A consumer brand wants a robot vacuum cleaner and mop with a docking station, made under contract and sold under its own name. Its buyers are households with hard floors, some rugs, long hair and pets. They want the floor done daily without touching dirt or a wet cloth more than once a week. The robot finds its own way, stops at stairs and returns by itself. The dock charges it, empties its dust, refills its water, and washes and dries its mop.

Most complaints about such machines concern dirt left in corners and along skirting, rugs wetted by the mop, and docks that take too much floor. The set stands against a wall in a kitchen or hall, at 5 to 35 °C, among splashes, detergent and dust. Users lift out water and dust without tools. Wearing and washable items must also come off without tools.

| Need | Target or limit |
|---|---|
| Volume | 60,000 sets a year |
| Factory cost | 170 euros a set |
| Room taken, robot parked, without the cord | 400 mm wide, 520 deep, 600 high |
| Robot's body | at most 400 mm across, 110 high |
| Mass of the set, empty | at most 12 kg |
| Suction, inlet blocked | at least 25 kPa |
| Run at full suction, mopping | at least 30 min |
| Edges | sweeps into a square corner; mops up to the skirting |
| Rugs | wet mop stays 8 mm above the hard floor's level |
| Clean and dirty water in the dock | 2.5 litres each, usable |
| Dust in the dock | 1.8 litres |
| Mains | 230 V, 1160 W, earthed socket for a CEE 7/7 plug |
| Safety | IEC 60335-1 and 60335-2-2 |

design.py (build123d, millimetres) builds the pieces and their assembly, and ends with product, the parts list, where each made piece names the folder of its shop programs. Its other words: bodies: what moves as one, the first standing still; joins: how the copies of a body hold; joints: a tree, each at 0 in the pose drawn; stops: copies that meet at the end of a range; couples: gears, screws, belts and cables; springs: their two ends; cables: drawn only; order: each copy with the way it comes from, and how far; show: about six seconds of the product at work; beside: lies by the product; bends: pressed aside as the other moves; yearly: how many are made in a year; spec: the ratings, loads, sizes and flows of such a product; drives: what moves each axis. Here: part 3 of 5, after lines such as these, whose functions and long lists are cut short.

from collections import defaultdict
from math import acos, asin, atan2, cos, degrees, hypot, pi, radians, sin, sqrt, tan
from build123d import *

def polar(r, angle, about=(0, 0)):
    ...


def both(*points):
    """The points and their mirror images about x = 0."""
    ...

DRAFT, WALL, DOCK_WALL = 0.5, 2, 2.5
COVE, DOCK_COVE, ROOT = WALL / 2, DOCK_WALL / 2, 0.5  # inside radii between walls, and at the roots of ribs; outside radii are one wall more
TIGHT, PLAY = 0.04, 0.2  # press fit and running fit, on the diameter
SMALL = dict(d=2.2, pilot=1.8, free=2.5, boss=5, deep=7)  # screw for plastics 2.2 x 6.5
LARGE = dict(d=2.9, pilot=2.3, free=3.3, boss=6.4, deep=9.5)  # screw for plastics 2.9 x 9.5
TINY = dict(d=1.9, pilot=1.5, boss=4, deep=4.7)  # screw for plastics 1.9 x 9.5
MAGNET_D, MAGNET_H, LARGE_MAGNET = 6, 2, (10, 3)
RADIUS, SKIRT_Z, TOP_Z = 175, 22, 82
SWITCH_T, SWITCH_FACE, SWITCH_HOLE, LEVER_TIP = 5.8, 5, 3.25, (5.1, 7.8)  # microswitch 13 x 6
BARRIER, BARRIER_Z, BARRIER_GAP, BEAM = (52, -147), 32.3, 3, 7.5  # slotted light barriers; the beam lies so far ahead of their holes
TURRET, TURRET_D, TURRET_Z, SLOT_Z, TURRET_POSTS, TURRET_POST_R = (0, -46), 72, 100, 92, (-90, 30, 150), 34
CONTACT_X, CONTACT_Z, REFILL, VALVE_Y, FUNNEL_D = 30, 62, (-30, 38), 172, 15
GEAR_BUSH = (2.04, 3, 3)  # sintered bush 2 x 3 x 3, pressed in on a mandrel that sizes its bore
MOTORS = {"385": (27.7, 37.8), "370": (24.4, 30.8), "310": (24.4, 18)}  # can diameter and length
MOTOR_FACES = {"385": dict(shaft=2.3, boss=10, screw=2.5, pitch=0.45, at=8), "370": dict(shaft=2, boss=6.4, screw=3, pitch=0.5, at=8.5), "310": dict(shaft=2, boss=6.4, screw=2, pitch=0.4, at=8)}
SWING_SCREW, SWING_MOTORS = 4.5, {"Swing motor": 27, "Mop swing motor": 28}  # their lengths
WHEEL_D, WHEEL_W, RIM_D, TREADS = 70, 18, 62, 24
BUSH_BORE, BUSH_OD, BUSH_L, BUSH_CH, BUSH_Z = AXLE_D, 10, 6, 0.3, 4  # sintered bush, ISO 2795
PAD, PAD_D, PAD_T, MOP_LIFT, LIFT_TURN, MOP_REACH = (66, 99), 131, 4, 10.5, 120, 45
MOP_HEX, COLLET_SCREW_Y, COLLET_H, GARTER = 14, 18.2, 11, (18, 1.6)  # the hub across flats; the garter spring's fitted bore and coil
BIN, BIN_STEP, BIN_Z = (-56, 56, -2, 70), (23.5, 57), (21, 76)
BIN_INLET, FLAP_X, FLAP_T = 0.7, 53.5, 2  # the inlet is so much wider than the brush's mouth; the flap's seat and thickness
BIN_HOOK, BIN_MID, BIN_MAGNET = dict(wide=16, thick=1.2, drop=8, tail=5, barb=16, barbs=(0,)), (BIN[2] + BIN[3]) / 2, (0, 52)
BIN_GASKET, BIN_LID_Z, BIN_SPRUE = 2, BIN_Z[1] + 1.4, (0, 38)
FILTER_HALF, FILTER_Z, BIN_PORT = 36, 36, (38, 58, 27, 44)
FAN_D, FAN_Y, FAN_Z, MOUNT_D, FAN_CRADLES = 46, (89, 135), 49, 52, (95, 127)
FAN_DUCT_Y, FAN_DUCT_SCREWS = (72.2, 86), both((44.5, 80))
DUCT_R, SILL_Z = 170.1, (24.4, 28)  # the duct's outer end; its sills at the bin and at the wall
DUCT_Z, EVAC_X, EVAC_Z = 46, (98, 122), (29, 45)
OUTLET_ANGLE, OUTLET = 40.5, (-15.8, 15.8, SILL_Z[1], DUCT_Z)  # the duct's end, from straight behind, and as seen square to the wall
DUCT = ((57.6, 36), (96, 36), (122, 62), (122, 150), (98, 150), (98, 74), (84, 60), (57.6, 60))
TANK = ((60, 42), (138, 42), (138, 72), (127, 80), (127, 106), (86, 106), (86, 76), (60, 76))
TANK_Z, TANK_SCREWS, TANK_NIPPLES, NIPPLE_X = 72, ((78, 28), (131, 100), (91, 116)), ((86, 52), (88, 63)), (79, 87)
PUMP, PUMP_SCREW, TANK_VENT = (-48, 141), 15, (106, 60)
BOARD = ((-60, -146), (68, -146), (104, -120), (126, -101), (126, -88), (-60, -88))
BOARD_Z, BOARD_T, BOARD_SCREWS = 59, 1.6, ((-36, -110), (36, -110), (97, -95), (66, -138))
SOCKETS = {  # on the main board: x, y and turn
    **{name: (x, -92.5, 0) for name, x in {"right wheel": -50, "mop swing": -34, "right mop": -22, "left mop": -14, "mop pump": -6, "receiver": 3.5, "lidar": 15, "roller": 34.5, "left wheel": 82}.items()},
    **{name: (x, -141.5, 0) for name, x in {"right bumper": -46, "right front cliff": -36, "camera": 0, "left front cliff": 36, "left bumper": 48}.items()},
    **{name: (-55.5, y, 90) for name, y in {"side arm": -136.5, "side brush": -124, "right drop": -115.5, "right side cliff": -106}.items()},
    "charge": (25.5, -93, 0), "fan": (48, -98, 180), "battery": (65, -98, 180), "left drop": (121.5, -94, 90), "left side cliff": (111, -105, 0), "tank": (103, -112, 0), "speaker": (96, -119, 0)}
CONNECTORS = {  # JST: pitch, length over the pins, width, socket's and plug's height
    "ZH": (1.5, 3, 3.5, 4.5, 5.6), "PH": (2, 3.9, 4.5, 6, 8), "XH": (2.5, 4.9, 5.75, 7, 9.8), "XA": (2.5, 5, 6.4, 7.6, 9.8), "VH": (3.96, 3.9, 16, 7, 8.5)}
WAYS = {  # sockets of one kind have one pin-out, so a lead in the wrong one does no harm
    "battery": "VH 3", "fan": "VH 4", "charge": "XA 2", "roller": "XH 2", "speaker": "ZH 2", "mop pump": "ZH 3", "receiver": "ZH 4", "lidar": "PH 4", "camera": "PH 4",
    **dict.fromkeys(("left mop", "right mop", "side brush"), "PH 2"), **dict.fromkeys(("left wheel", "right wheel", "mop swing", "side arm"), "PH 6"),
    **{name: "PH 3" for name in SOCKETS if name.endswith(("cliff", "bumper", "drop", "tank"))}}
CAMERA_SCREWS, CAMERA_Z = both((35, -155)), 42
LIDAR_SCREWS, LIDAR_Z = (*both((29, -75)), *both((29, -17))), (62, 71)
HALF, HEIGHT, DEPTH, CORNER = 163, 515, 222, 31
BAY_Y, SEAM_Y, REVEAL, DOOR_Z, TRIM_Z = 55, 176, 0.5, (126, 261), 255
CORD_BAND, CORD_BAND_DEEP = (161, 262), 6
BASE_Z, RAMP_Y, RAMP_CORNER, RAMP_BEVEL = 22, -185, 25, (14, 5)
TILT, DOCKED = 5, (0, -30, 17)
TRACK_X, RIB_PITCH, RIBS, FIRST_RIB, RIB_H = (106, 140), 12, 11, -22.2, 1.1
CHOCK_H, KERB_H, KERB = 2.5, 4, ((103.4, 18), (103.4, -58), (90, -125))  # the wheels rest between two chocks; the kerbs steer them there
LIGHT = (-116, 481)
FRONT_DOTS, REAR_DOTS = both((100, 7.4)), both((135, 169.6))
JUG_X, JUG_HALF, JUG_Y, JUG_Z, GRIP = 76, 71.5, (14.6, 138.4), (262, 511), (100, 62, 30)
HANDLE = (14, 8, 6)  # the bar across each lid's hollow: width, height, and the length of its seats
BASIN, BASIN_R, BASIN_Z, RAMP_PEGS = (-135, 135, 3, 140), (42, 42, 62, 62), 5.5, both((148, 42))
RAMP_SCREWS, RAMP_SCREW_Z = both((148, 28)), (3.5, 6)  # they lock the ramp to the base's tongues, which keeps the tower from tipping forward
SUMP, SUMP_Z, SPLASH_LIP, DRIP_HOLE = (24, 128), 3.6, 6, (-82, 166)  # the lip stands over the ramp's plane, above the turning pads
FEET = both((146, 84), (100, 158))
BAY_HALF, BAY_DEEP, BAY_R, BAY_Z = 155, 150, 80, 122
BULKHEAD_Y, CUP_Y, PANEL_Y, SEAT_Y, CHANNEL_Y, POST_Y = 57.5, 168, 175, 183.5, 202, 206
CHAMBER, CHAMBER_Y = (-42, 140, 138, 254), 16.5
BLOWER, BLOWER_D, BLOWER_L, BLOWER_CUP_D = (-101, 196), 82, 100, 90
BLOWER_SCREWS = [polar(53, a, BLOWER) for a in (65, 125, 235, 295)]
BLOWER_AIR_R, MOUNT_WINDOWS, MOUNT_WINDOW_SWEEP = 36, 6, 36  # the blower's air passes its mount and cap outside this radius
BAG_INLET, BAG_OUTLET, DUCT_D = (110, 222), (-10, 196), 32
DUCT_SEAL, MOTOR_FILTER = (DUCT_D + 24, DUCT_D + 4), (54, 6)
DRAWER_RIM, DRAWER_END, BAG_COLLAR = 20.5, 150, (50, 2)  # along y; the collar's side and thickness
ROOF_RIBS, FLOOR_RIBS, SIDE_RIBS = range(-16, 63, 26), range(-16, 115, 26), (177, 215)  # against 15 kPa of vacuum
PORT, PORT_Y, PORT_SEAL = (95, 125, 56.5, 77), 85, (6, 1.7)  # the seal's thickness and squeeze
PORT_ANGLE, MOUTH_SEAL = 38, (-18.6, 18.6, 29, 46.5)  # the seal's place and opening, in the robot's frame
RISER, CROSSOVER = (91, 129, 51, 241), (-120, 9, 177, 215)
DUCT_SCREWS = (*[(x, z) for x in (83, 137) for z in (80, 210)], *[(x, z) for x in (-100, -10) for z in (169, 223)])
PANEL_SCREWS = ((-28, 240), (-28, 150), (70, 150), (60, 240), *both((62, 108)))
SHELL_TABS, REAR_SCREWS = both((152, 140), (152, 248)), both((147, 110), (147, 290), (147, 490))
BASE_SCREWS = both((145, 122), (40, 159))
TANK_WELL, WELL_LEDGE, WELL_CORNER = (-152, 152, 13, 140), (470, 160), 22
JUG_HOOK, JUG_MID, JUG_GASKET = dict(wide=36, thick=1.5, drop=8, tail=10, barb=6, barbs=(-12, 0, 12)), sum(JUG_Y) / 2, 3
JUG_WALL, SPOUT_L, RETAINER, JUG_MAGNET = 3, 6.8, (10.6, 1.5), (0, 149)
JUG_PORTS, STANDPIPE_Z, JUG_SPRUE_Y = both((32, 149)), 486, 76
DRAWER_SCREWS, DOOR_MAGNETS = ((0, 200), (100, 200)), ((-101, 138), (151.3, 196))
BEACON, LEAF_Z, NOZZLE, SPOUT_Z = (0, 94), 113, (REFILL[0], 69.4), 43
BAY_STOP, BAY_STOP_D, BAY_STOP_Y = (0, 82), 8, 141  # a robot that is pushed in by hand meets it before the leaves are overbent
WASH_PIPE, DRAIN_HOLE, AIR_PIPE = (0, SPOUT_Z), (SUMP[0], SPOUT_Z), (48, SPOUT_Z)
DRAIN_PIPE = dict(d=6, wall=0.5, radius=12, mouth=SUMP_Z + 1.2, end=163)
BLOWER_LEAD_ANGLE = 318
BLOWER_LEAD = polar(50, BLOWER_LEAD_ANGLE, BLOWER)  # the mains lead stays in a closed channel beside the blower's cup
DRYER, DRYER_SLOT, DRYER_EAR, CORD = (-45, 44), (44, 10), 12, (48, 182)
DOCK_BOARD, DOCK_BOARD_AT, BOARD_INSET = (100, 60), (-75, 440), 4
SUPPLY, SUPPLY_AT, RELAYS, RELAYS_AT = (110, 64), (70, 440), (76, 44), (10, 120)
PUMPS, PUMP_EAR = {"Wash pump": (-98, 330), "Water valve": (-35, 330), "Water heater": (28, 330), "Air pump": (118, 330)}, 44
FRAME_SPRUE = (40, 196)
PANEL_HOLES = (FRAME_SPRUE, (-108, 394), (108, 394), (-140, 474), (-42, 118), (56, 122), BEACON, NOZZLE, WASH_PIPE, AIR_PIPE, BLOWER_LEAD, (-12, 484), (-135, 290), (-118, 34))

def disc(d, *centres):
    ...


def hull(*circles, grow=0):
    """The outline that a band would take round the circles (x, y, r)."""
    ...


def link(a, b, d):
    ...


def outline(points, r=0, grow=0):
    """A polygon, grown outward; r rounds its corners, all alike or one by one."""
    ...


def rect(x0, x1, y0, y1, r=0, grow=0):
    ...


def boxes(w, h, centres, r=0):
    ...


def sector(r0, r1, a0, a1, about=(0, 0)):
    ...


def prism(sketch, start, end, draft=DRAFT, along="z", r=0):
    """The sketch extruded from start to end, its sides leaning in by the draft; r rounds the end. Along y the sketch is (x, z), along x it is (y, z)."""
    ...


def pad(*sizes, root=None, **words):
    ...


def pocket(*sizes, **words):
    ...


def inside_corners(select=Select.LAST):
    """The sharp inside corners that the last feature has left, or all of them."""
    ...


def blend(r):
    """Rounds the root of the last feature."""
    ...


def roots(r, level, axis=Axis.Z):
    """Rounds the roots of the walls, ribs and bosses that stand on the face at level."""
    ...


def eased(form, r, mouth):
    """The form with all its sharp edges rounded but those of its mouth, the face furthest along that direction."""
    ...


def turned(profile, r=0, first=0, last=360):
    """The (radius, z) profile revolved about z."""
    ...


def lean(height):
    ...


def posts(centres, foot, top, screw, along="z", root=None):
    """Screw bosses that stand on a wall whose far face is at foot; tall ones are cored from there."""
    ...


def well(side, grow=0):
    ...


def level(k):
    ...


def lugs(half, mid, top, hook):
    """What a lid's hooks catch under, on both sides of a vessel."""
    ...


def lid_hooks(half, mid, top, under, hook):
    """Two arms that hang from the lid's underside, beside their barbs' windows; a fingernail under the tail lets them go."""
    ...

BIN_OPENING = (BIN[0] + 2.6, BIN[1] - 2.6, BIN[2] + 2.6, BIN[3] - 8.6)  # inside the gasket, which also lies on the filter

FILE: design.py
def make_bin_lid():
    high = BIN_LID_Z
    with BuildPart() as lid:
        pad(rect(*BIN, 5, 0.3) + boxes(6, BIN_HOOK["wide"] + 5, both((BIN[1], BIN_MID)), 1), high, high + WALL, 0)
        pad(rect(*BIN_OPENING, 3) - rect(*BIN_OPENING, 3, -1.4), high, high - 3.9)
        blend(ROOT)
        lid_hooks(BIN[1], BIN_MID, BIN_Z[1], high, BIN_HOOK)
        fillet(inside_corners(Select.ALL).filter_by(Axis.Y).group_by(Axis.Z)[-1].filter_by(lambda edge: abs(edge.center().X) > BIN[1] + 2), 0.4)
        grips = [(0, 16), (0, 38)]
        pad(boxes(44, 16, grips, 5), high, high - 8, r=COVE + WALL)
        blend(COVE)
        pocket(boxes(40, 12, grips, 3), high + WALL, high - 6, r=COVE)
    return lid.part


def make_bin_gasket():
    with BuildPart() as gasket:
        pad(rect(*BIN, 5, 0.4) - rect(*BIN_OPENING, 3), 0, BIN_GASKET, 0)
    return gasket.part


FLAP_ROOM = (DUCT[0][1] + 0.1, DUCT[-1][1] - 0.1, SILL_Z[0], DUCT_Z - 0.1)


def make_flap_gasket():
    """Between the bin's side and the emptying duct."""
    with BuildPart() as gasket:
        pad(rect(*FLAP_ROOM, 1, 3.1) - rect(*FLAP_ROOM, 1), 0, 3, 0)
    return gasket.part


def make_outlet_gasket():
    """Between the emptying duct and the round wall."""
    with BuildPart() as gasket:
        pad(rect(*OUTLET, 1, 4.4) - rect(*OUTLET, 1), 160, 180, 0, "y")
        add(prism(disc(2 * (DUCT_R + 4)) - disc(2 * DUCT_R), 0, 60, 0), mode=Mode.INTERSECT)
    return gasket.part


def make_bin_flap():
    """Stiff enough to stay on its seat when the inlet is blocked; it fills its recess, so the duct's gasket slides over it."""
    with BuildPart() as flap:
        pad(rect(*BIN_PORT, 1, 1.6), 0, FLAP_T, 0)
    return flap.part


FAN_MOUTH = (-FILTER_HALF - 2, FILTER_HALF + 2, FILTER_Z - 7, BIN_Z[1] - 2)


def make_fan_duct():
    y0, y1 = FAN_DUCT_Y
    with BuildPart() as duct:
        pad(rect(*FAN_MOUTH, 4), y0, y1, DRAFT, "y", COVE + WALL)
        pad(rect(-FAN_DUCT_SCREWS[0][0] - 4, FAN_DUCT_SCREWS[0][0] + 4, FAN_Z, FAN_Z + WALL), y0, y1 - 2, DRAFT, "y")
        pocket(rect(*FAN_MOUTH, 4, -WALL), y0, y1 - WALL, DRAFT, "y", COVE)
        pocket(disc(30, (0, FAN_Z)), y1 - 3, y1, 0, "y")
        for x, y in FAN_DUCT_SCREWS:
            pocket(hull((x, y, LARGE["free"] / 2), (x, y1, LARGE["free"] / 2 + 0.1)), FAN_Z - 1, FAN_Z + 3, 0)
    return duct.part


def make_fan_gasket():
    with BuildPart() as gasket:
        pad(rect(*FAN_MOUTH, 4) - rect(*FAN_MOUTH, 5, -4), 0, 3, 0)
    return gasket.part


def rubber_cup(outer, bore, deep, hole, r=0):
    with BuildPart() as cup:
        pad(disc(outer), deep + 3, 0, 0, r=r)
        pocket(disc(bore - 0.5), 3, deep + 3, 0)
        pocket(disc(hole), 0, 3, 0)
    return cup.part


def make_fan_mount():
    return rubber_cup(MOUNT_D, FAN_D, 12, 32)


def nipple_bores():
    return prism(disc(1.9, *TANK_NIPPLES), NIPPLE_X[0] - 1, NIPPLE_X[1] + 1.5, DRAFT, "x")


def make_water_tank():
    """Its floor is also the lid of the emptying duct."""
    floor = DUCT_Z + WALL
    with BuildPart() as tank:
        plate = (outline(DUCT, grow=WALL) & rect(DUCT[0][0] + 0.1, 200, 0, 200) & disc(2 * DUCT_R - 0.4)) + outline(TANK, 4, 0.5) + disc(9, *TANK_SCREWS)
        pad(plate + link(TANK_SCREWS[0], (TANK_SCREWS[0][0], 38), 9) + link(TANK_SCREWS[2], (100, TANK_SCREWS[2][1]), 9) - well(1, WALL + 0.3), DUCT_Z, floor, 0)
        pad(outline(TANK, 4), floor, TANK_Z)
        blend(0.4)
        add(eased(prism(outline(TANK, 4, -1.8), floor, TANK_Z, -DRAFT), COVE, (0, 0, 1)), mode=Mode.SUBTRACT)
        pad(disc(3.8, *TANK_NIPPLES), *NIPPLE_X[::-1], DRAFT, "x")
        add(nipple_bores(), mode=Mode.SUBTRACT)
        pocket(disc(LARGE["free"], *TANK_SCREWS), DUCT_Z, floor, 0)
    return tank.part


def make_water_tank_lid():
    with BuildPart() as lid:
        pad(outline(TANK, 4), TANK_Z, TANK_Z + 1.8, 0)
        pad(outline(TANK, 4, -1.7) - outline(TANK, 4, -2.9), TANK_Z, TANK_Z - 2, 0)
        pocket(disc(3, TANK_VENT), TANK_Z, TANK_Z + 1.8, 0)
    return lid.part


def make_main_board():
    with BuildPart() as board:
        pad(outline(BOARD) - disc(3.2, *BOARD_SCREWS), 0, BOARD_T, 0)
        for name in ("battery", "fan"):  # the pins of the two power sockets
            with Locations((SOCKETS[name][0], SOCKETS[name][1] - 6.8, BOARD_T)), GridLocations(CONNECTORS["VH"][0], 0, int(WAYS[name][-1]), 1):
                Hole(0.85)
    return board.part


# ================================================================ dock: skin
def tub(half, low, high, mouth, end, r):
    """A drafted block along y, from its mouth to its closed end, where its two upright edges are rounded."""
    block = prism(rect(-half, half, low, high), mouth, end, DRAFT, "y").solid()
    return block.fillet(r, block.faces().sort_by(Axis.Y)[0 if end < mouth else -1].edges().filter_by(Axis.Z))


def tower(inset=0, low=0):
    """The form that the front shell and the door share."""
    return tub(HALF - inset, low, HEIGHT + 10, SEAM_Y, inset, CORNER - inset)


def slab(low, high):
    return prism(rect(-200, 200, -200, 300), low, high, 0)


BLOCK_Z = (HEIGHT - 15.5, HEIGHT - 5.5)  # the blocks that the top plate is screwed to


def top_core(dots, reach=HEIGHT + 1):
    return prism(disc(LARGE["pilot"], *dots), reach, BLOCK_Z[0] + 1, 0)


def door_opening():
    return prism(rect(-200, 200, -10, DOOR_Z[1] + lean(BAY_Y)), 0, BAY_Y, DRAFT, "y")


def make_front_shell():  # the sprue's mark is polished off the front, where a hot runner would feed it from inside
    with BuildPart() as shell:
        add(tower() & slab(0, HEIGHT))
        add(tower(DOCK_WALL, -10), mode=Mode.SUBTRACT)
        add(door_opening(), mode=Mode.SUBTRACT)
        for x, z in SHELL_TABS:
            pad(rect(x - 5 * x / abs(x), x + 8.5 * x / abs(x), z - 6, z + 6), BAY_Y, BULKHEAD_Y, 0, "y")
        pocket(disc(LARGE["free"], *SHELL_TABS), BAY_Y, BULKHEAD_Y, 0, "y")
        pad(boxes(6, 10, [(x, sum(BLOCK_Z) / 2) for x, _ in FRONT_DOTS]), DOCK_WALL, 10.2, DRAFT, "y")
        add(top_core(FRONT_DOTS), mode=Mode.SUBTRACT)
        pocket(boxes(9.2, 2.2, [LIGHT], 1), 0, DOCK_WALL, 0, "y")
    return shell.part


def make_rear_shell():
    seam, (low, high) = SEAM_Y + REVEAL, CORD_BAND

    def form(inset):
        """The tray, with the hollow band that the cord lies in."""
        back, shift = DEPTH - inset, inset * 0.4
        block = prism(rect(-HALF + inset, HALF - inset, inset, HEIGHT - inset), seam, back, DRAFT, "y").solid()
        if not inset:
            block = block.fillet(3, block.faces().sort_by(Axis.Y)[-1].edges())
        band = [(back + 1, low - 1 - shift), (back - CORD_BAND_DEEP, low + 6 - shift), (back - CORD_BAND_DEEP, high - 6 + shift), (back + 1, high + 1 + shift)]
        return block - prism(outline(band, [0, DOCK_COVE + inset, DOCK_COVE + inset, 0]), -200, 200, 0, "x")

    vents = [(x, z) for x in range(-90, 91, 60) for z in (*range(34, 67, 8), *range(412, 469, 8))]
    with BuildPart() as shell:
        add(form(0))
        add(eased(form(DOCK_WALL), DOCK_COVE, (0, -1, 0)), mode=Mode.SUBTRACT)
        fingers = (30, 140, 280, 380, 470)  # ribs whose ends line up the front shell
        pad(boxes(4, 1.4, both(*[(HALF - 4, z) for z in fingers])), seam, DEPTH - 2, -DRAFT, "y")
        blend(ROOT)
        pad(boxes(3.3, 1.4, both(*[(HALF - 4.3, z) for z in fingers])), seam, SEAM_Y - 2.4, 0, "y")
        pad(disc(10, *REAR_SCREWS), POST_Y, DEPTH - 1, -DRAFT, "y")
        blend(DOCK_COVE)
        pocket(disc(6.8, *REAR_SCREWS), DEPTH, POST_Y + DOCK_WALL, DRAFT, "y", ROOT)
        pocket(disc(LARGE["free"], *REAR_SCREWS), POST_Y, POST_Y + DOCK_WALL, 0, "y")
        pocket(boxes(44, 3, vents, 1.2), DEPTH, DEPTH - DOCK_WALL, 0, "y")
        pocket(disc(12, CORD) & boxes(20, 10.8, [CORD]), DEPTH, POST_Y, 0, "y")  # for a strain relief bushing 12 x 10.8
    return shell.part


DRAWER_Y = CHAMBER_Y - 3 - DOCK_WALL
MAGNET_Y = 30


def door_vents():  # the blower's air leaves downward
    return prism(boxes(5, 8, [(x, DOOR_Z[0]) for x in range(-136, -60, 10)]), BAY_Y - REVEAL, 30, DRAFT, "y")


def make_bag_door():
    low, high, rear = DOOR_Z[0], DOOR_Z[1] - REVEAL, BAY_Y - REVEAL
    with BuildPart() as door:
        add(tower() & prism(rect(-200, 200, low, TRIM_Z), rear, -1, DRAFT, "y"))
        add(tower(0.5) & prism(rect(-200, 200, low + 1, high), rear, -1, DRAFT, "y"))
        add(eased(tower(DOCK_WALL) & prism(rect(-200, 200, low + DOCK_WALL, 300), rear, -1, DRAFT, "y"), DOCK_COVE, (0, 1, 0)), mode=Mode.SUBTRACT)
        pocket(outline([polar(2.8, a, (0, low + 8.5)) for a in (30, 150, 270)], 0.4), 0, 0.5, 20, "y")  # the mark where the hand pulls
        add(door_vents(), mode=Mode.SUBTRACT)
        posts(DRAWER_SCREWS, 0, DRAWER_Y, LARGE, "y")
        d, high = LARGE_MAGNET
        add(prism(disc(d + 3, *DOOR_MAGNETS), MAGNET_Y, 0, -DRAFT, "y") & tower(1))
        pocket(disc(d + 0.1, *DOOR_MAGNETS), MAGNET_Y, MAGNET_Y - high, 0, "y")
        add(prism(disc(d - 1, *DOOR_MAGNETS), MAGNET_Y - high, 0, DRAFT, "y") & tower(DOCK_WALL), mode=Mode.SUBTRACT)
    return door.part


DOCKING = Pos(DOCKED) * Rot(TILT, 0, 0)  # the robot's frame; its floor is the top of the ramp


def under_ramp(inset):
    """All that lies under the ramp's sloping top, whose edges are bevelled."""
    wide, drop = RAMP_BEVEL
    section = [(HALF + wide, -2 * drop - inset), (HALF - wide, -inset), (wide - HALF, -inset), (-HALF - wide, -2 * drop - inset), (-HALF - wide, -60), (HALF + wide, -60)]
    return DOCKING * prism(outline(section), -200, 200, 0, "y")


def chocks(side):
    """A bump ahead of the tyre and one behind it: climbing out takes 10 N, more than seals, contacts and slope push."""
    crest = sqrt(CHOCK_H * (WHEEL_D - CHOCK_H))
    sections = [outline([(way * (crest - 5), -0.5), (way * crest, CHOCK_H), (way * (crest + 1), CHOCK_H), (way * (crest + 6.5), -0.5)]) for way in (1, -1)]
    return prism(sections[0] + sections[1], side * TRACK_X[0], side * TRACK_X[1], 0, "x")


def make_ramp():
    def form(inset):
        plan = rect(-HALF + inset, HALF - inset, RAMP_Y + inset, BAY_Y - 0.3 - inset, (RAMP_CORNER - inset, RAMP_CORNER - inset, 0, 0))
        cheeks = prism(outline([(-6 + 2 * inset, 0), (-6 + 2 * inset, 12 - inset), (21 + inset / 2, BASE_Z - inset), (BAY_Y, BASE_Z - inset), (BAY_Y, 0)]), -200, 200, 0, "x")
        return (prism(plan, 0, 30) & (under_ramp(inset) + cheeks)) - prism(rect(*BASIN, BASIN_R, DOCK_WALL + 0.6 + inset), 0, 30, -DRAFT)

    ribs = [(side * sum(TRACK_X) / 2, FIRST_RIB - k * RIB_PITCH) for k in range(RIBS) for side in (1, -1)]
    webs = boxes(1.6, 170, [(x, -75) for x in (-123, -62, 0, 62, 123)]) + boxes(310, 1.6, [(0, y) for y in (-110, -70, -30)])
    with BuildPart() as ramp:
        add(form(0))
        add(form(DOCK_WALL), mode=Mode.SUBTRACT)
        fillet(inside_corners().filter_by(lambda edge: edge.length > 100 and abs(edge.center().X) > HALF - 5), DOCK_COVE)
        add(prism(webs, 0, 30, -DRAFT) & form(DOCK_WALL))
        blend(ROOT)
        add(DOCKING * prism(boxes(TRACK_X[1] - TRACK_X[0], 3.5, ribs, 1), -0.5, RIB_H, 15))
        for side in (1, -1):
            kerb = [(side * x, y) for x, y in KERB]
            add(DOCKING * prism(outline([*[(x + 2, y) for x, y in kerb], *[(x - 2, y) for x, y in kerb[::-1]]], 1.5), -0.5, KERB_H, 7))
            add(DOCKING * chocks(side))
        posts(RAMP_SCREWS, BASE_Z, RAMP_SCREW_Z[1], LARGE)
        pad(disc(9.4, *RAMP_PEGS), 3, BASE_Z - 1, -DRAFT)  # sockets for the base's pegs
        pocket(disc(6 + 2 * PLAY, *RAMP_PEGS), 3, BASE_Z - DOCK_WALL)
        pocket(boxes(12.6, 6, [(x, BAY_Y) for x, _ in RAMP_PEGS]), 0, 3, 0)
    return ramp.part


# ================================================================ dock: base and tray
BASE_HALF, BASE_FOOT = HALF - 3.8, 0.5


def make_dock_base():
    deck, under = rect(-BASE_HALF, BASE_HALF, BAY_Y, PANEL_Y - 0.3), SUMP_Z - 1.6
    rim = rect(*BASIN, BASIN_R, DOCK_WALL + lean(BASE_Z - under))
    fall = Pos(*SUMP) * turned([(0, SUMP_Z), (5, SUMP_Z), (200, BASIN_Z), (200, BASE_Z), (0, BASE_Z)])
    with BuildPart() as base:
        pad(deck, BASE_FOOT, BASE_Z)
        add(eased(prism(rect(-BASE_HALF, BASE_HALF, BAY_Y, PANEL_Y - 0.3, 0, -DOCK_WALL), BASE_FOOT, BASE_Z - DOCK_WALL), DOCK_COVE, (0, 0, -1)), mode=Mode.SUBTRACT)
        add(prism(rim, BASE_Z, 45) & under_ramp(-SPLASH_LIP))
        fillet(inside_corners().filter_by_position(Axis.Y, BAY_Y + 1, PANEL_Y), DOCK_COVE)
        pad(rim, BASE_Z, under, r=DOCK_COVE + DOCK_WALL)
        fillet(inside_corners().filter_by_position(Axis.Y, BAY_Y + 1, PANEL_Y), DOCK_COVE)
        fillet(inside_corners(Select.ALL), ROOT)
        pad(disc(12, *FEET), 3, BASE_Z - 1, -DRAFT)
        blend(ROOT)
        pad(disc(10, *BASE_SCREWS), BASE_Z - 4, BASE_Z - 1, 0)
        blend(ROOT)
        pad(boxes(12, 35.2, [(x, y - 2.4) for x, y in RAMP_PEGS], 2), BASE_FOOT, 3, 0)  # tongues that the ramp is screwed to; they end in the front wall, which leaves the hollow open to the mould
        pad(boxes(2, 23.4, [(x, BAY_Y + 12.1) for x, _ in RAMP_PEGS]), BASE_Z - 1, BASE_FOOT)  # ribs behind that wall, which tie it to the deck and the front feet
        pad(disc(10, *RAMP_SCREWS), 3, RAMP_SCREW_Z[1], 0)
        pocket(disc(6.4, *RAMP_SCREWS), BASE_FOOT, RAMP_SCREW_Z[0])
        pocket(disc(LARGE["free"], *RAMP_SCREWS), BASE_FOOT, RAMP_SCREW_Z[1], 0)
        pad(disc(6, *RAMP_PEGS), 3, 6, 0)
        pocket(disc(2.6, *RAMP_PEGS), BASE_FOOT, 4.4)
        pocket(disc(8.4, *FEET), BASE_Z, 5.5, r=DOCK_COVE)
        add(eased(prism(rect(*BASIN, BASIN_R), BASIN_Z, 45, -DRAFT), COVE, (0, 0, 1)), mode=Mode.SUBTRACT)
        add(eased(fall & prism(rect(*BASIN, BASIN_R, -3.5), 0, BASE_Z, 0), 3, (0, 0, 1)), mode=Mode.SUBTRACT)  # the floor falls to the drain pipe's mouth
        pocket(disc(LARGE["free"], *BASE_SCREWS), BASE_Z - 4, BASE_Z, 0)
        pocket(disc(6.4, *BASE_SCREWS), BASE_Z - 4, BASE_Z - DOCK_WALL, 0)
        pocket(disc(6.4, DRIP_HOLE) + disc(7, (DRIP_HOLE[0] - 36, 150)), BASE_Z - DOCK_WALL, BASE_Z, 0)  # for the drip hose, and the level sensor's lead
    return base.part


def make_drain_pipe():
    d, wall, radius, mouth, end = DRAIN_PIPE.values()
    with BuildPart() as pipe:
        with BuildLine(Plane.YZ.offset(SUMP[0])) as path:
            FilletPolyline((SUMP[1], mouth), (SUMP[1], SPOUT_Z), (end, SPOUT_Z), radius=radius)
        with BuildSketch(Plane(path.line @ 0, z_dir=path.line % 0)):
            Circle(d / 2)
            Circle(d / 2 - wall, mode=Mode.SUBTRACT)
        sweep()
    return pipe.part


WASHBOARD = DOCKING * Pos(0, PAD[1], 0)  # under the centres of the lowered pads


def make_wash_tray():
    """The wash pipe fills a raised gutter, which overflows under both pads as they turn on its studs."""
    deck, (_, y, z) = BASIN_Z + 8, WASHBOARD.position
    floor = z - 3

    def gutter(inset):
        return rect(-126, 126, y - 8, y + 8, 5, -inset) + rect(-8, 8, y - 4, BASIN[3] - 3, 5, -inset)

    with BuildPart() as tray:
        pad(rect(*BASIN, BASIN_R, -1), BASIN_Z, deck)
        pad(gutter(0), deck, floor, 6)
        pad(gutter(1.1) - gutter(2.5), floor, z - 1.4, 0)
        pad(disc(3.6, *[(side * x, y) for x in range(8, 124, 8) for side in (1, -1) if abs(x - PAD[0]) > 17]), floor, z - 0.1, 18)
        pocket(rect(*BASIN, BASIN_R, -1 - WALL), BASIN_Z, deck - WALL)
        pocket(gutter(WALL), deck - WALL, deck, 0)
        pocket(gutter(WALL), deck, floor - WALL, 6)
        pocket(boxes(1.6, 18, both(*[(x, 108) for x in range(14, 55, 5)])), deck - WALL, deck, 0)  # strainer
        pocket(link(SUMP, (SUMP[0], BASIN[3] + 5), 10), BASIN_Z, deck, -DRAFT)  # open to the rear, so that the tray slides off the drain pipe
    return tray.part


# ================================================================ dock: frame, air path and equipment panel
def spigots():
    return BAG_INLET, BAG_OUTLET, BLOWER


def bottom_core(reach=-1):
    return prism(disc(LARGE["pilot"], *BASE_SCREWS), reach, BASE_Z + 9, 0)


def bay(grow=0):
    """The room that the robot backs into."""
    return eased(tub(BAY_HALF + grow, 0, BAY_Z + grow, BULKHEAD_Y, BAY_DEEP + grow, BAY_R + grow), DOCK_COVE + grow, (0, -1, 0))


def make_inner_frame():
    back, wall = BULKHEAD_Y + DOCK_WALL, BAY_DEEP + DOCK_WALL
    leaves = both((CONTACT_X, LEAF_Z))
    with BuildPart() as frame:
        pad(rect(-BASE_HALF, BASE_HALF, BASE_Z, JUG_Z[0] - DOCK_WALL), BULKHEAD_Y, back, 0, "y")
        add(bay(DOCK_WALL) & slab(BASE_Z, 200))
        pad(rect(*CHAMBER, 10, DOCK_WALL - lean(back - CHAMBER_Y)), back, CUP_Y, DRAFT, "y", DOCK_COVE + DOCK_WALL)
        pad(rect(*CHAMBER, 10, DOCK_WALL - 0.2), CHAMBER_Y, BULKHEAD_Y, -DRAFT, "y")
        pad(disc(BLOWER_CUP_D + 2 * DOCK_WALL, BLOWER) + disc(17, BLOWER_LEAD), back, CUP_Y, DRAFT, "y")
        fillet(inside_corners().filter_by(lambda edge: edge.geom_type != GeomType.CIRCLE), DOCK_WALL)
        fillet(faces().filter_by(Plane.XZ).group_by(Axis.Y)[-1].sort_by(Axis.X)[0].edges(), DOCK_COVE + DOCK_WALL)
        fillet(inside_corners(Select.ALL), DOCK_COVE)
        pad(boxes(1.6, 8, [(x, CHAMBER[2] - 4.5) for x in FLOOR_RIBS]) + boxes(7, 1.6, [(x, z) for x in (CHAMBER[0] - 4, CHAMBER[1] + 4) for z in SIDE_RIBS]), CUP_Y - 5, back, -DRAFT, "y")
        blend(ROOT)
        for x, y in BASE_SCREWS:
            pad(rect(x - 3, x + 3, BASE_Z - 1, BASE_Z + 10), y + 3, y - 24, -DRAFT, "y")
        pad(disc(6, NOZZLE, WASH_PIPE, AIR_PIPE), wall, wall + 9, DRAFT, "y")
        pad(disc(10, DRAIN_HOLE), wall, wall + 4.5, DRAFT, "y")
        pad(disc(4.4, FRAME_SPRUE), CUP_Y, PANEL_Y, DRAFT, "y")
        posts(PANEL_SCREWS[:4], CUP_Y - DOCK_WALL, PANEL_Y, LARGE, "y")
        posts(PANEL_SCREWS[4:], BAY_DEEP, PANEL_Y, LARGE, "y")
        posts((*SHELL_TABS, *BLOWER_SCREWS), BULKHEAD_Y + 11, BULKHEAD_Y, LARGE, "y")
        posts(leaves, BAY_DEEP + 9, BAY_DEEP, SMALL, "y")
        add(bay(), mode=Mode.SUBTRACT)
        pocket(rect(-200, 200, 0, BASE_Z), BULKHEAD_Y, PANEL_Y, 0, "y")
        pocket(rect(*CHAMBER, 10), CHAMBER_Y, CUP_Y - DOCK_WALL, DRAFT, "y", DOCK_COVE)
        ribs = prism(boxes(1.4, 12, [(x, CHAMBER[3] - 2) for x in ROOF_RIBS]), DRAWER_RIM + 1, CUP_Y - 2, -DRAFT, "y")
        add(ribs & prism(rect(*CHAMBER, 10, 0.5), CHAMBER_Y, CUP_Y, DRAFT, "y"))
        blend(ROOT)
        pocket(disc(BLOWER_CUP_D, BLOWER), BULKHEAD_Y, CUP_Y - DOCK_WALL, DRAFT, "y", DOCK_COVE)
        pocket(link(BLOWER_LEAD, polar(40, BLOWER_LEAD_ANGLE, BLOWER), 12), BULKHEAD_Y, CUP_Y - DOCK_WALL, DRAFT, "y", DOCK_COVE)
        pad(disc(6, NOZZLE), BAY_DEEP, BAY_DEEP - 6, DRAFT, "y")
        pad(disc(6, WASH_PIPE, AIR_PIPE), BAY_DEEP, BASIN[3] - 1, DRAFT, "y")
        pad(disc(BAY_STOP_D, BAY_STOP), BAY_DEEP, BAY_STOP_Y, DRAFT, "y", ROOT)
        pocket(disc(BAY_STOP_D - 2 * WALL, BAY_STOP), wall, BAY_STOP_Y + WALL, DRAFT, "y")
        d, high = LARGE_MAGNET
        pad(disc(d + 3, *DOOR_MAGNETS), MAGNET_Y + 0.2, BULKHEAD_Y, -DRAFT, "y")
        blend(ROOT)
        pocket(disc(d + 0.1, *DOOR_MAGNETS), MAGNET_Y + 0.2, MAGNET_Y + 0.2 + high, 0, "y")
        pocket(disc(d - 0.6, *DOOR_MAGNETS), back, MAGNET_Y + high + 2, DRAFT, "y")
        pad(disc(MOTOR_FILTER[0] + 2.2, BAG_OUTLET) - disc(MOTOR_FILTER[0] - 1, BAG_OUTLET), CUP_Y - DOCK_WALL, CUP_Y - DOCK_WALL - MOTOR_FILTER[1], DRAFT, "y")
        blend(ROOT)
        for level in (back, BAY_DEEP, wall, CUP_Y):
            roots(ROOT, level, Axis.Y)
        pocket(disc(DUCT_D + 4.4, *spigots()), CUP_Y - DOCK_WALL, CUP_Y, 0, "y")
        pocket(disc(3, NOZZLE, WASH_PIPE, AIR_PIPE), wall + 9, BASIN[3] - 1, DRAFT, "y")
        pocket(disc(DRAIN_PIPE["d"] + 0.1, DRAIN_HOLE), BAY_DEEP, wall + 4.5, -DRAFT, "y")
        pocket(rect(*PORT, 7, DOCK_WALL + 1.2), PORT_Y + 27, wall, DRAFT, "y")
        pocket(disc(10.1, BEACON) + boxes(DRYER_SLOT[0] + 0.6, DRYER_SLOT[1] + 0.6, [DRYER]) + disc(4, *both((CONTACT_X + 5, LEAF_Z + 2.5))), BAY_DEEP, wall, 0, "y")
        pocket(disc(7, BLOWER_LEAD), CUP_Y - DOCK_WALL, CUP_Y, 0, "y")
        for x, y in BASE_SCREWS:
            pocket(rect(x - 1.5, x + 1.5, BASE_Z - 1, BASE_Z + 7.5), y - 24, y - 3.2, DRAFT, "y")
        add(bottom_core(), mode=Mode.SUBTRACT)
    return frame.part


def make_blower_cap():
    with BuildPart() as cap:
        pad(disc(BLOWER_CUP_D + 5, BLOWER) + disc(13, *BLOWER_SCREWS) + disc(20, BLOWER_LEAD), BULKHEAD_Y, BAY_Y, 0, "y")
        mount = CUP_Y - DOCK_WALL - BLOWER_L - 6
        pad(disc(BLOWER_CUP_D - 0.4, BLOWER), BULKHEAD_Y, mount, 0, "y")
        pocket(disc(BLOWER_CUP_D - 5, BLOWER), mount, BULKHEAD_Y, DRAFT, "y", DOCK_COVE)
        grille = Sketch([sector(r, r + 5, a + 8, a + 82, BLOWER).face() for r in (12, 20, 28, BLOWER_AIR_R) for a in range(0, 360, 90)])
        pocket(grille, BULKHEAD_Y, BAY_Y, DRAFT, "y")
        pocket(disc(LARGE["free"], *BLOWER_SCREWS), BULKHEAD_Y, BAY_Y, 0, "y")
    return cap.part


def make_blower_mount():
    """At the cap, the air from the blower's side leaves between its legs; at the inlet, its unbroken ring seals."""
    with BuildSketch() as windows:
        with PolarLocations(0, MOUNT_WINDOWS):
            add(sector(BLOWER_AIR_R, BLOWER_CUP_D / 2, 0, MOUNT_WINDOW_SWEEP))
    with BuildPart() as mount:
        add(rubber_cup(BLOWER_CUP_D - 1.7, BLOWER_D, 12, 64, DOCK_COVE))
        pocket(windows.sketch, 0, mount.part.bounding_box().max.Z, 0)
    return mount.part


def make_duct_seal():
    with BuildPart() as seal:
        pad(disc(DUCT_SEAL[0]) - disc(DUCT_SEAL[1]), 0, 10, 0)
    return seal.part


def make_motor_filter():
    with BuildPart() as foam:
        pad(disc(MOTOR_FILTER[0]), 0, MOTOR_FILTER[1], 0)
    return foam.part


def make_bag_drawer():
    """Its rim goes all round, and props the chamber's mouth against the vacuum."""
    x0, x1, z0, _ = CHAMBER
    face = DRAWER_Y + DOCK_WALL
    with BuildPart() as drawer:
        pad(rect(*CHAMBER, 10, 4), DRAWER_Y, face, 0, "y")
        pad(rect(*CHAMBER, 10, -0.25), face, DRAWER_END, DRAFT, "y")
        blend(ROOT)
        pocket(rect(*CHAMBER, 10, -3.1), DRAWER_END, face, DRAFT, "y", DOCK_COVE)
        pocket(rect(x0 - 1, x1 + 1, z0 + 50, 300), DRAWER_END, DRAWER_RIM, DRAFT, "y")
        pocket(disc(LARGE["free"], *DRAWER_SCREWS), DRAWER_Y, face, 0, "y")
    return drawer.part


COLLAR_Y = DRAWER_END + DOCK_WALL + 0.1
COLLAR_SLOT, COLLAR_LIP_Y = BAG_COLLAR[0] / 2 + 0.3, COLLAR_Y + BAG_COLLAR[1] + 0.2


def collar_lips(inset):
    return [(BAG_INLET[0] + way * (COLLAR_SLOT - inset), BAG_INLET[1] + up * 15) for way in (1, -1) for up in (1, -1)]


def lip_windows():
    """What the mould needs behind the lips."""
    return prism(boxes(3.8, 10.4, collar_lips(1.7)), COLLAR_LIP_Y, DRAWER_END, -1, "y")


def make_collar_holder():
    """The bag's collar drops into its slot, which lines it up with the spigot and pushes it on."""
    (x, z), side, back = BAG_INLET, BAG_COLLAR[0], DRAWER_END + DOCK_WALL
    half, foot, lip = COLLAR_SLOT, CHAMBER[2] + 3, COLLAR_LIP_Y
    with BuildPart() as holder:
        pad(rect(*CHAMBER, 10, -1.5) & rect(x - 30, 200, 0, z + side / 2), DRAWER_END, back, 0, "y")
        pad(rect(x - half - 2, x + half + 2, foot + 4, z + side / 2, 2) - rect(x - half, x + half, foot + 6, 300), back, lip + 1.5, DRAFT, "y")
        pad(rect(x - half - 1, x + half + 1, z - side / 2 - 2, z - side / 2), back, lip + 1.5, DRAFT, "y")
        pad(boxes(3.6, 10, collar_lips(1.4)), lip, lip + 1.5, 0, "y")
        pad((rect(*CHAMBER, 10, -3.2) - rect(*CHAMBER, 10, -4.4)) & rect(x - 28, 200, 0, CHAMBER[2] + 48), DRAWER_END, DRAWER_END - 1.5, 0, "y")  # sets it in the drawer for welding
        add(lip_windows(), mode=Mode.SUBTRACT)
        pocket(link(BAG_INLET, (x, 300), DUCT_D + 7.6), DRAWER_END, back, 0, "y")
    return holder.part


def make_drawer_gasket():
    with BuildPart() as gasket:
        pad(rect(*CHAMBER, 10, 4) - rect(*CHAMBER, 10, -0.1), 0, 4, 0)
    return gasket.part


def corners(size, at):
    return [(at[0] + i * (size[0] / 2 - BOARD_INSET), at[1] + k * (size[1] / 2 - BOARD_INSET)) for i in (1, -1) for k in (1, -1)]


BOARD_POSTS = (*corners(DOCK_BOARD, DOCK_BOARD_AT), *corners(SUPPLY, SUPPLY_AT), *corners(RELAYS, RELAYS_AT))
PUMP_POSTS = (*[(x, z + way * PUMP_EAR) for x, z in PUMPS.values() for way in (1, -1)], *[(DRYER[0] + way * PUMP_EAR, DRYER[1] + DRYER_EAR) for way in (1, -1)])


def channels(grow=0):
    return rect(*RISER, 8, grow) + rect(*CROSSOVER, 18, grow)


def robot_wall(grow):
    r = RADIUS + grow
    return turned([(0, 0), (r + lean(SKIRT_Z), 0), (r - lean(100 - SKIRT_Z), 100), (0, 100)])

def make_equipment_panel():
    back, half = PANEL_Y + DOCK_WALL, HALF - 6.4
    with BuildPart() as panel:
        pad(rect(-half, half, DOCK_WALL + 0.5, HEIGHT - DOCK_WALL), PANEL_Y, back, 0, "y")
        pad(channels(WALL) - channels(), back, CHANNEL_Y, DRAFT, "y")
        blend(DOCK_COVE)
        pad(boxes(1.8, 480, both((half - 1.5, 260))), back, back + 12, DRAFT, "y")
        pad(boxes(280, 1.8, [(0, 272)]), back, back + 5, DRAFT, "y")
        posts(DUCT_SCREWS, PANEL_Y, CHANNEL_Y, LARGE, "y")
        posts(REAR_SCREWS, PANEL_Y, POST_Y, LARGE, "y")
        posts((*BOARD_POSTS, *PUMP_POSTS), PANEL_Y - 2.4, SEAT_Y, LARGE, "y")
        pocket(rect(-200, 200, 0, 600), PANEL_Y - 2, PANEL_Y, 0, "y")
        pad(disc(4.4, (0, 262)), back, POST_Y, DRAFT, "y")  # takes the sprue
        roots(ROOT, back, Axis.Y)
        # spigots to the bag, the blower and the robot
        pad(disc(DUCT_D + 4, *spigots()[1:]), PANEL_Y, CUP_Y - DOCK_WALL, DRAFT, "y")
        pad(disc(DUCT_D + 4, BAG_INLET), PANEL_Y, CUP_Y - 17, DRAFT, "y")
        pad(disc(DUCT_D + 4 - 2 * lean(PANEL_Y - CUP_Y + 17), BAG_INLET), CUP_Y - 17, CUP_Y - 22, 14, "y")  # leads into the collar
        pad(rect(*PORT, 7, DOCK_WALL), PANEL_Y, PORT_Y, DRAFT, "y")
        roots(ROOT, PANEL_Y, Axis.Y)
        pocket(disc(DUCT_D, *spigots()), back, CUP_Y - 22, DRAFT, "y")
        pocket(rect(*PORT, 7), back, PORT_Y, DRAFT, "y")
        add(DOCKING * robot_wall(PORT_SEAL[0] - PORT_SEAL[1]) & prism(rect(*PORT, 7, 5), PANEL_Y, 0, 0, "y"), mode=Mode.SUBTRACT)
        pad(boxes(6, 10, [(x, sum(BLOCK_Z) / 2) for x, _ in REAR_DOTS]), PANEL_Y, REAR_DOTS[0][1] - 3, DRAFT, "y")
        pocket(boxes(3, 6.4, [(x, sum(BLOCK_Z) / 2) for x, _ in REAR_DOTS]), back, REAR_DOTS[0][1] + 3, DRAFT, "y")
        add(top_core(REAR_DOTS), mode=Mode.SUBTRACT)
        pocket(disc(LARGE["free"], *PANEL_SCREWS) + disc(10, *PANEL_HOLES) + link(DRAIN_HOLE, (DRAIN_HOLE[0], 100), 10) + boxes(DRYER_SLOT[0] + 0.6, DRYER_SLOT[1] + 0.6, [DRYER]), PANEL_Y, back, 0, "y")
    return panel.part


def make_duct_cover():
    with BuildPart() as cover:
        plate = channels(WALL + 1) + disc(12, *DUCT_SCREWS) + rect(0, RISER[0] + 2, 204, 216)
        pad(plate, CHANNEL_Y, CHANNEL_Y + DOCK_WALL, 0, "y")
        pad(channels(-0.1) - channels(-1.7), CHANNEL_Y, CHANNEL_Y - 2.5, 0, "y")
        pocket(disc(LARGE["free"], *DUCT_SCREWS), CHANNEL_Y, CHANNEL_Y + DOCK_WALL, 0, "y")
    return cover.part


def make_port_seal():
    """A rim of very soft foam (4 kPa) on the port's mouth, which the robot's round wall squeezes with 2 N."""
    thick, squeeze = PORT_SEAL
    with BuildPart() as seal:
        pad(rect(*MOUTH_SEAL, 3, 5.6) - rect(*MOUTH_SEAL, 6), 160, 190, 0, "y")
        add(robot_wall(thick - squeeze), mode=Mode.INTERSECT)
        add(robot_wall(-squeeze), mode=Mode.SUBTRACT)
    return seal.part


NOZZLE_TIP = 132  # 2 into the bore of the robot's valve


def make_refill_nozzle():
    """Its slim tip bends into the valve's funnel and seals round its side, so it doesn't push the robot away."""
    tip = BAY_DEEP - NOZZLE_TIP
    with BuildPart() as nozzle:
        add(turned([(2.75, 0), (4.5, 0), (4.5, 7), (2.3, 9.5), (2.2, tip - 1), (1.7, tip), (1.1, tip), (1.2, 6), (2.75, 6)]))
    return nozzle.part


LEAF = dict(t=0.25, wide=7, radius=1, foot=9, arm=18.5, tip=4, angles=(45, 75))


def leaf_path():
    """Corners of the strip's middle, as (out from the wall, down from the screw)."""
    t, _, _, foot, arm, tip, (out, back) = LEAF.values()
    knee = (t / 2, foot - 4)
    nose = polar(arm, 90 - out, knee)
    return [(t / 2, -4), knee, nose, polar(tip, 90 - out + back, nose)]


def make_dock_contact():
    """As it lies on the robot's contact, with 2 N; free, it stands 8 degrees further out."""
    t, wide, radius = LEAF["t"], LEAF["wide"], LEAF["radius"]
    with BuildPart() as leaf:
        with BuildSketch():
            with BuildLine():
                FilletPolyline(*leaf_path(), radius=radius + t / 2)
            trace(line_width=t)
        extrude(amount=wide / 2, both=True)
        pocket(disc(SMALL["free"]), -1, 1, 0, "x")
    return leaf.part


# ================================================================ dock: tanks
def well_plan(grow=0):
    x0, x1, y0, _ = TANK_WELL
    return rect(x0, x1, y0, WELL_LEDGE[1], (WELL_CORNER, WELL_CORNER, 8, 8), grow)


JUG_SEATS = [(side * JUG_X + x, y) for side in (1, -1) for x, y in JUG_PORTS]


JUG_SEAL_Z = WELL_LEDGE[0] - RETAINER[1] - 0.95


def tank_guides():
    """Ribs on the well's floor, whose slopes bring each tank to within 0.3 before its spouts meet their seals."""
    floor, foot = JUG_Z[0], lean(JUG_Z[1] - JUG_Z[0]) - 0.3
    ribs = boxes(16, 1.6, [(0, y) for y in (45, 110)]) + boxes(7, 1.6, both((147, 45), (147, 110))) + boxes(1.6, 3, both((JUG_X, TANK_WELL[2] + 3), (JUG_X, TANK_WELL[3] - 3)))
    with BuildPart(mode=Mode.PRIVATE) as guides:
        pad(ribs, floor, floor + 34)
        for x in (JUG_X, -JUG_X):
            pocket(Pos(x, 0) * jug_plan(-foot, JUG_Y[1]), floor, floor + 12, -DRAFT)
            pocket(Pos(x, 0) * jug_plan(lean(12) - foot, JUG_Y[1]), floor + 12, floor + 34, -15)
    return guides.part


def make_seal_retainer():
    """Keeps the O-ring in its seat, and leads the spout in."""
    d, high = RETAINER
    with BuildPart() as ring:
        add(turned([(3.25, 0), (d / 2, 0), (d / 2, high), (4.2, high), (3.25, 0.5)]))
    return ring.part


def make_tank_well():
    plate, ledge, floor = HEIGHT - DOCK_WALL, WELL_LEDGE[0], JUG_Z[0]
    rear, front = HALF - DOCK_WALL - 0.2, HALF - DOCK_WALL - 0.2 - lean(SEAM_Y - DOCK_WALL)
    dots = (*FRONT_DOTS, *REAR_DOTS)

    def form(grow):
        """The well, with the ledge that the tanks' spouts drop into."""
        back = TANK_WELL[3] + grow
        step = [(back - lean(HEIGHT - ledge), ledge - grow), (back - lean(HEIGHT), 0), (200, 0), (200, ledge - grow)]
        block = prism(well_plan(grow), HEIGHT, floor - grow) - prism(outline(step, [DOCK_COVE + DOCK_WALL - grow, 0, 0, 0]), -200, 200, 0, "x")
        return eased(block, DOCK_COVE + grow, (0, 0, 1))

    with BuildPart() as well_part:
        pad(outline([(-front, DOCK_WALL + 0.2), (front, DOCK_WALL + 0.2), (rear, SEAM_Y), (-rear, SEAM_Y)], [CORNER - DOCK_WALL, CORNER - DOCK_WALL, 0, 0]), plate, HEIGHT, 0)
        add(form(DOCK_WALL))
        roots(DOCK_COVE, plate)
        pad(disc(8.8, *dots), plate, BLOCK_Z[1], 0)
        pad(disc(12.4, *JUG_SEATS), ledge - DOCK_WALL, ledge - 9)
        pad(disc(6, *JUG_SEATS), ledge - 9, ledge - 18)
        blend(ROOT)
        add(form(0), mode=Mode.SUBTRACT)
        pocket(disc(8, *both((JUG_X, JUG_SPRUE_Y))), floor, floor - 0.6)  # clear the tanks' sprue marks
        pocket(disc(6, *dots), HEIGHT, HEIGHT - 3, 0)
        pocket(disc(LARGE["free"], *dots), HEIGHT - 3, BLOCK_Z[1], 0)
        pocket(disc(RETAINER[0] + 0.05, *JUG_SEATS), ledge, ledge - RETAINER[1], 0)
        pocket(disc(8.45, *JUG_SEATS), ledge, JUG_SEAL_Z - 0.95, 0)  # seat of the O-ring 6 x 1.5
        pocket(disc(6.6, *JUG_SEATS), ledge, ledge - SPOUT_L - 0.2)
        pocket(disc(3.4, *JUG_SEATS), ledge - SPOUT_L, ledge - 18)
        add(tank_guides())
        blend(ROOT)
    return well_part.part


JUG_RIM, JUG_CORNERS = (-JUG_HALF, JUG_HALF, JUG_Y[0], WELL_LEDGE[1] - 2), (18, 18, 6, 6)


def jug_plan(grow=0, rear=JUG_RIM[3]):
    return rect(*JUG_RIM[:3], rear, JUG_CORNERS, grow)


def make_water_jug():
    """Clean and dirty tank alike, 3.8 L to the brim; two spouts, for air and for water, drop into the well's seats."""
    (low, high), ledge = JUG_Z, WELL_LEDGE[0] + 0.3
    with BuildPart() as jug:
        pad(jug_plan(0.8), high, high - WALL, 0)
        pad(jug_plan(), high - WALL, ledge)
        add(lugs(JUG_HALF, JUG_MID, high, JUG_HOOK))
        pad(jug_plan(-lean(high - WALL - ledge) - 0.05, JUG_Y[1]), ledge, low)
        pocket(jug_plan(-JUG_WALL), high, ledge + JUG_WALL)
        pocket(jug_plan(-JUG_WALL - lean(high - ledge) - 0.05, JUG_Y[1]), ledge + JUG_WALL, low + JUG_WALL)
        pad(disc(6.1, *JUG_PORTS), ledge, ledge - SPOUT_L + 1.2)
        pad(disc(6.1 - 2 * lean(SPOUT_L - 1.2), *JUG_PORTS), ledge - SPOUT_L + 1.2, ledge - SPOUT_L, 25)
        pad(disc(6.4, *JUG_PORTS), ledge + JUG_WALL, STANDPIPE_Z)
        pocket(disc(3.8, *JUG_PORTS), STANDPIPE_Z, ledge - SPOUT_L)
        pad(disc(MAGNET_D + 3, JUG_MAGNET), ledge + JUG_WALL, ledge + JUG_WALL + 1, 0)
        pocket(disc(MAGNET_D - 2 * TIGHT, JUG_MAGNET), ledge, ledge + MAGNET_H, 0)  # only the dirty tank gets its magnet
    return jug.part


JUG_SPIGOT = -JUG_WALL - 0.2  # backs the tank's wall, so that the hooks stay caught


def make_jug_lid():
    (wide, long, deep), under = GRIP, HEIGHT - WALL
    bar, high, seat_l = HANDLE
    with BuildPart() as lid:
        pad(rect(-JUG_X + 0.6, JUG_X - 0.6, TANK_WELL[2] + 0.6, WELL_LEDGE[1] - 0.6, (WELL_CORNER, WELL_CORNER, 8, 8)), under, HEIGHT, 0)
        pad(jug_plan(JUG_SPIGOT) - jug_plan(JUG_SPIGOT - 1.4), under, under - 7)
        pad(boxes(wide + 2 * WALL, long + 2 * WALL, [(0, JUG_MID)], 7), under, under - deep, 3)
        pad(boxes(wide + 2 * (seat_l + WALL), bar + 2 * WALL, [(0, JUG_MID)], 2), under, under - high)
        pocket(boxes(wide, long, [(0, JUG_MID)], 5), HEIGHT, HEIGHT - deep, 3)
        pocket(boxes(wide + 2 * seat_l + PLAY, bar + PLAY, [(0, JUG_MID)], 1), HEIGHT - high, HEIGHT, -DRAFT)
        lid_hooks(JUG_HALF, JUG_MID, JUG_Z[1], under, JUG_HOOK)
    return lid.part


def make_jug_handle():
    """A bar that four fingers go under; it is cored from below, between ribs."""
    (bar, high, seat_l), wide = HANDLE, GRIP[0]
    with BuildPart() as handle:
        pad(boxes(wide + 2 * seat_l - 1, bar, [(0, 0)], 1), 0, -high)  # short of its seats, which clears the gate's stub
        pocket(boxes(25.2, bar - 2 * WALL - 1, both((13.25, 0), (39.75, 0)), 0.6), -high, -DOCK_WALL)
    return handle.part


def make_jug_gasket():
    """Stretched round the lid's spigot; the dirty tank holds 8 kPa of vacuum, of which the lift takes 4.7."""
    with BuildPart() as gasket:
        pad(jug_plan(0.8) - jug_plan(JUG_SPIGOT - 0.3), 0, JUG_GASKET, 0)
    return gasket.part


def make_dock_board():
    with BuildPart() as board:
        pad(boxes(*DOCK_BOARD, [(0, 0)]) - disc(3.2, *corners(DOCK_BOARD, (0, 0))), 0, BOARD_T, 0)
    return board.part


# ================================================================ bought parts
def rod(d, start, end, chamfer_by=0):
    r, c = d / 2, chamfer_by
    return turned([(0, start), (r - c, start), (r, start + c), (r, end - c), (r - c, end), (0, end)]) if c else prism(disc(d), start, end, 0)


def screw_shape(d, length, head, high, tip, tip_d):
    """A pan head screw with a cross recess."""
    with BuildPart() as screw:
        add(turned([(0, -length), (tip_d / 2, -length), (d / 2, tip - length), (d / 2, 0), (head / 2, 0), (head / 2, 0.55 * high), (0.33 * head, high), (0, high)]))
        pocket(boxes(0.5 * head, 0.12 * head, [(0, 0)]) + boxes(0.12 * head, 0.5 * head, [(0, 0)]), high, 0.5 * high, 0)
    return screw.part


def make_large_screw():
    return screw_shape(LARGE["d"], 9.5, 5.5, 2.4, 2.3, 0.6)


def make_small_screw():
    return screw_shape(SMALL["d"], 6.5, 4.2, 1.8, 1.7, 0.5)


def make_motor_screw(d):
    head, high = {2: (4, 1.6), 2.5: (5, 2.1), 3: (5.6, 2.4)}[d]
    return screw_shape(d, 5, head, high, 0.3, 0.76 * d)


def make_switch_screw():
    return screw_shape(TINY["d"], 9.5, 3.6, 1.6, 1.5, 0.4)


def make_gear_motor_screw():
    return screw_shape(1.6, 4, 3.2, 1.3, 0.2, 1.2)


def make_cover_screw():
    with BuildPart() as screw:
        add(turned([(0, -8), (0.3, -8), (1.25, -6), (1.25, -1.1), (2.35, 0), (0, 0)]))
        pocket(boxes(2.4, 0.6, [(0, 0)]) + boxes(0.6, 2.4, [(0, 0)]), 0, -0.9, 0)
    return screw.part


def make_pin(d, length):
    with BuildPart() as pin:
        add(rod(d, 0, length, 0.2))
    return pin.part


def make_magnet(d, high=MAGNET_H):
    with BuildPart() as magnet:
        pad(disc(d), 0, high, 0)
    return magnet.part


def make_keeper_washer():
    with BuildPart() as washer:
        Cylinder(4.5, 0.8, align=(Align.CENTER, Align.CENTER, Align.MIN))
        fillet(washer.edges().filter_by(GeomType.CIRCLE).sort_by(Axis.Z)[-1], 0.16)
        Hole(1.6)
    return washer.part


def make_o_ring():
    with BuildPart() as ring:
        Torus(3.75, 0.75)
    return ring.part


def sintered_bush(bore, outer, length, edge=0.1):
    with BuildPart() as bush:
        Cylinder(outer / 2, length, align=(Align.CENTER, Align.CENTER, Align.MIN))
        Cylinder(bore / 2, 3 * length, mode=Mode.SUBTRACT)
        chamfer(bush.edges().filter_by(GeomType.CIRCLE), edge)
    return bush.part


def make_axle_bush():
    return sintered_bush(BUSH_BORE, BUSH_OD, BUSH_L, BUSH_CH)


def make_gear_bush():
    return sintered_bush(*GEAR_BUSH)


def make_foot():
    with BuildPart() as foot:
        pad(disc(10), 0, -3, 15)
    return foot.part


ENCODER_L, TERMINAL_Y = 8, 9


def make_motor(kind, encoder=False):
    (d, length), face = MOTORS[kind], MOTOR_FACES[kind]
    with BuildPart() as motor:
        add(turned([(0, 0), (d / 2, 0), (d / 2, -length), (0, -length)], [0, 0.9, 0.5, 0]))
        pad(disc(face["boss"]), 0, 2, 0)
        pocket(disc(face["shaft"] + 0.04), 2, -4, 0)
        pocket(disc(face["screw"], *both((face["at"], 0))), 0, -4, 0)
        pad(disc(d - 3), -length, -length - 1.6, 0)  # the board on its terminals
        pad(boxes(0.5, 2.6, [(0, TERMINAL_Y), (0, -TERMINAL_Y)]), -length, -length - 2.6, 0)
        pad(disc(14) if encoder else boxes(6, 6, [(0, 0)]), -length, -length - (ENCODER_L if encoder else 4.6), 0)
    return motor.part


def make_motor_shaft(kind):
    with BuildPart() as shaft:
        add(rod(MOTOR_FACES[kind]["shaft"], -3.9, level(1), 0.2))
    return shaft.part


def make_gear_motor(length):
    with BuildPart() as motor:
        pad(boxes(12, 10, [(0, 0)], 0.8), 0, -9, 0)
        pad(disc(12) & boxes(12, 10, [(0, 0)]), -9, 4 - length, 0)
        pad(boxes(12, 10, [(0, 0)], 1) + rect(-3.5, 3.5, -8.6, 0), 5 - length, 3.5 - length, 0)
        pad(disc(8), 3.5 - length, -length, 0)
        pad(disc(4), 0, 0.8, 0)
        pocket(disc(3.04), 0.8, -4, 0)
        pocket(disc(1.6, *both((SWING_SCREW, 0))), 0, -3, 0)
    return motor.part


def make_gear_motor_shaft():
    with BuildPart() as shaft:
        add(rod(3, -3.9, 7.9, 0.2))
        pocket(rect(-2, 2, 1, 2), 2, 7.9, 0)
    return shaft.part


def make_microswitch():
    with BuildPart() as switch:
        pad(rect(-6.4, 6.4, -1.5, SWITCH_FACE) - disc(2, *both((SWITCH_HOLE, 0))), 0, SWITCH_T, 0)
        pad(boxes(0.5, 3.5, [(x, -3.25) for x in (-5.1, 0, 5.1)]), 2.4, 3.4, 0)
    return switch.part


def make_microswitch_lever():
    x, y = LEVER_TIP
    with BuildPart() as lever:
        pad(outline([(-6, SWITCH_FACE), (-5.4, SWITCH_FACE), (x, y - 0.2), (x, y), (-5.5, SWITCH_FACE + 0.2), (-6, SWITCH_FACE + 0.2)]), 1.3, SWITCH_T - 1.3, 0)
    return lever.part


def make_light_barrier():
    with BuildPart() as barrier:
        pad(rect(-6.4, 6.4, -2.5, 2.5) - disc(2, *both((SWITCH_HOLE, 0))), 0, SWITCH_T, 0)
        pad(boxes(3.5, BEAM + 0.5, both((BARRIER_GAP / 2 + 1.75, BEAM / 2 + 2.25))), 0, SWITCH_T, 0)
    return barrier.part


def make_garter_spring():
    with BuildPart() as ring:
        Torus(sum(GARTER) / 2, GARTER[1] / 2)
    return ring.part


def make_sensor(wide, high):
    """A potted sensor that is stuck to the dry side of a wall."""
    with BuildPart() as sensor:
        pad(boxes(wide, high, [(0, 0)], 1), 0, 4, 0)
    return sensor.part


def make_key_switch():
    with BuildPart() as switch:
        pad(boxes(6, 6, [(0, 0)]), 0, 3.5, 0)
        pad(disc(3.5), 3.5, 7, 0)
    return switch.part


def make_connector(family, ways):
    """A keyed socket with its plug in it; a VH lies on its side, and opens toward -y."""
    pitch, over, wide, low, high = CONNECTORS[family]
    long = pitch * (ways - 1) + over
    with BuildPart() as connector:
        pad(boxes(long, wide, [(0, 0)]), 0, low, 0)
        if family == "VH":
            pad(rect(-long / 2 + 0.4, long / 2 - 0.4, -wide / 2 - 2, 0), 0.6, low - 0.4, 0)
            pad(rect(-2, 2, -wide / 2, 2), low, high, 0)
        else:
            pad(boxes(long - 1, wide - 1.2, [(0, 0)]), low, high, 0)
            pad(boxes(1, wide / 2, [(0, -wide / 4)]), low, high - 0.6, 0)
    return connector.part


def make_lidar():
    low, high = LIDAR_Z
    ears = [(x - TURRET[0], y - TURRET[1]) for x, y in LIDAR_SCREWS]
    with BuildPart() as lidar:
        pad(hull((0, 0, 32), (-46, 0, 13)), low, high, 0)
        pad(disc(24.4, (-46, 0)), low, low - 8, 0)
        for ear in ears:
            pad(link((0, 0), ear, 9), high - WALL, high, 0)
        pocket(disc(SMALL["free"], *ears), high - WALL, high, 0)
        pocket(disc(20.1), high, low + 2, 0)
    return lidar.part


def make_lidar_head():
    with BuildPart() as head:
        add(turned([(0, LIDAR_Z[0] + 2.05), (10, LIDAR_Z[0] + 2.05), (10, LIDAR_Z[1] + 1), (30.5, LIDAR_Z[1] + 1), (30.5, SLOT_Z + 3), (0, SLOT_Z + 3)], [0, 0, 0, 0, 2, 0]))
        add(Rot(0, 0, -22) * prism(link((-7, 87.5), (7, 87.5), 7), -32, -25, 0, "y"), mode=Mode.SUBTRACT)  # laser and lens
    return head.part


def make_camera():
    with BuildPart() as camera:
        pad(rect(-28, 28, -161, -150, 2), CAMERA_Z, 72, 0)
        pad(link(*CAMERA_SCREWS, 7), CAMERA_Z, CAMERA_Z + WALL, 0)
        pad(disc(12, (0, 60)) + disc(7, *both((19, 52))), -161, -163.5, 0, "y")
        pocket(disc(SMALL["free"], *CAMERA_SCREWS), CAMERA_Z, CAMERA_Z + WALL, 0)
    return camera.part
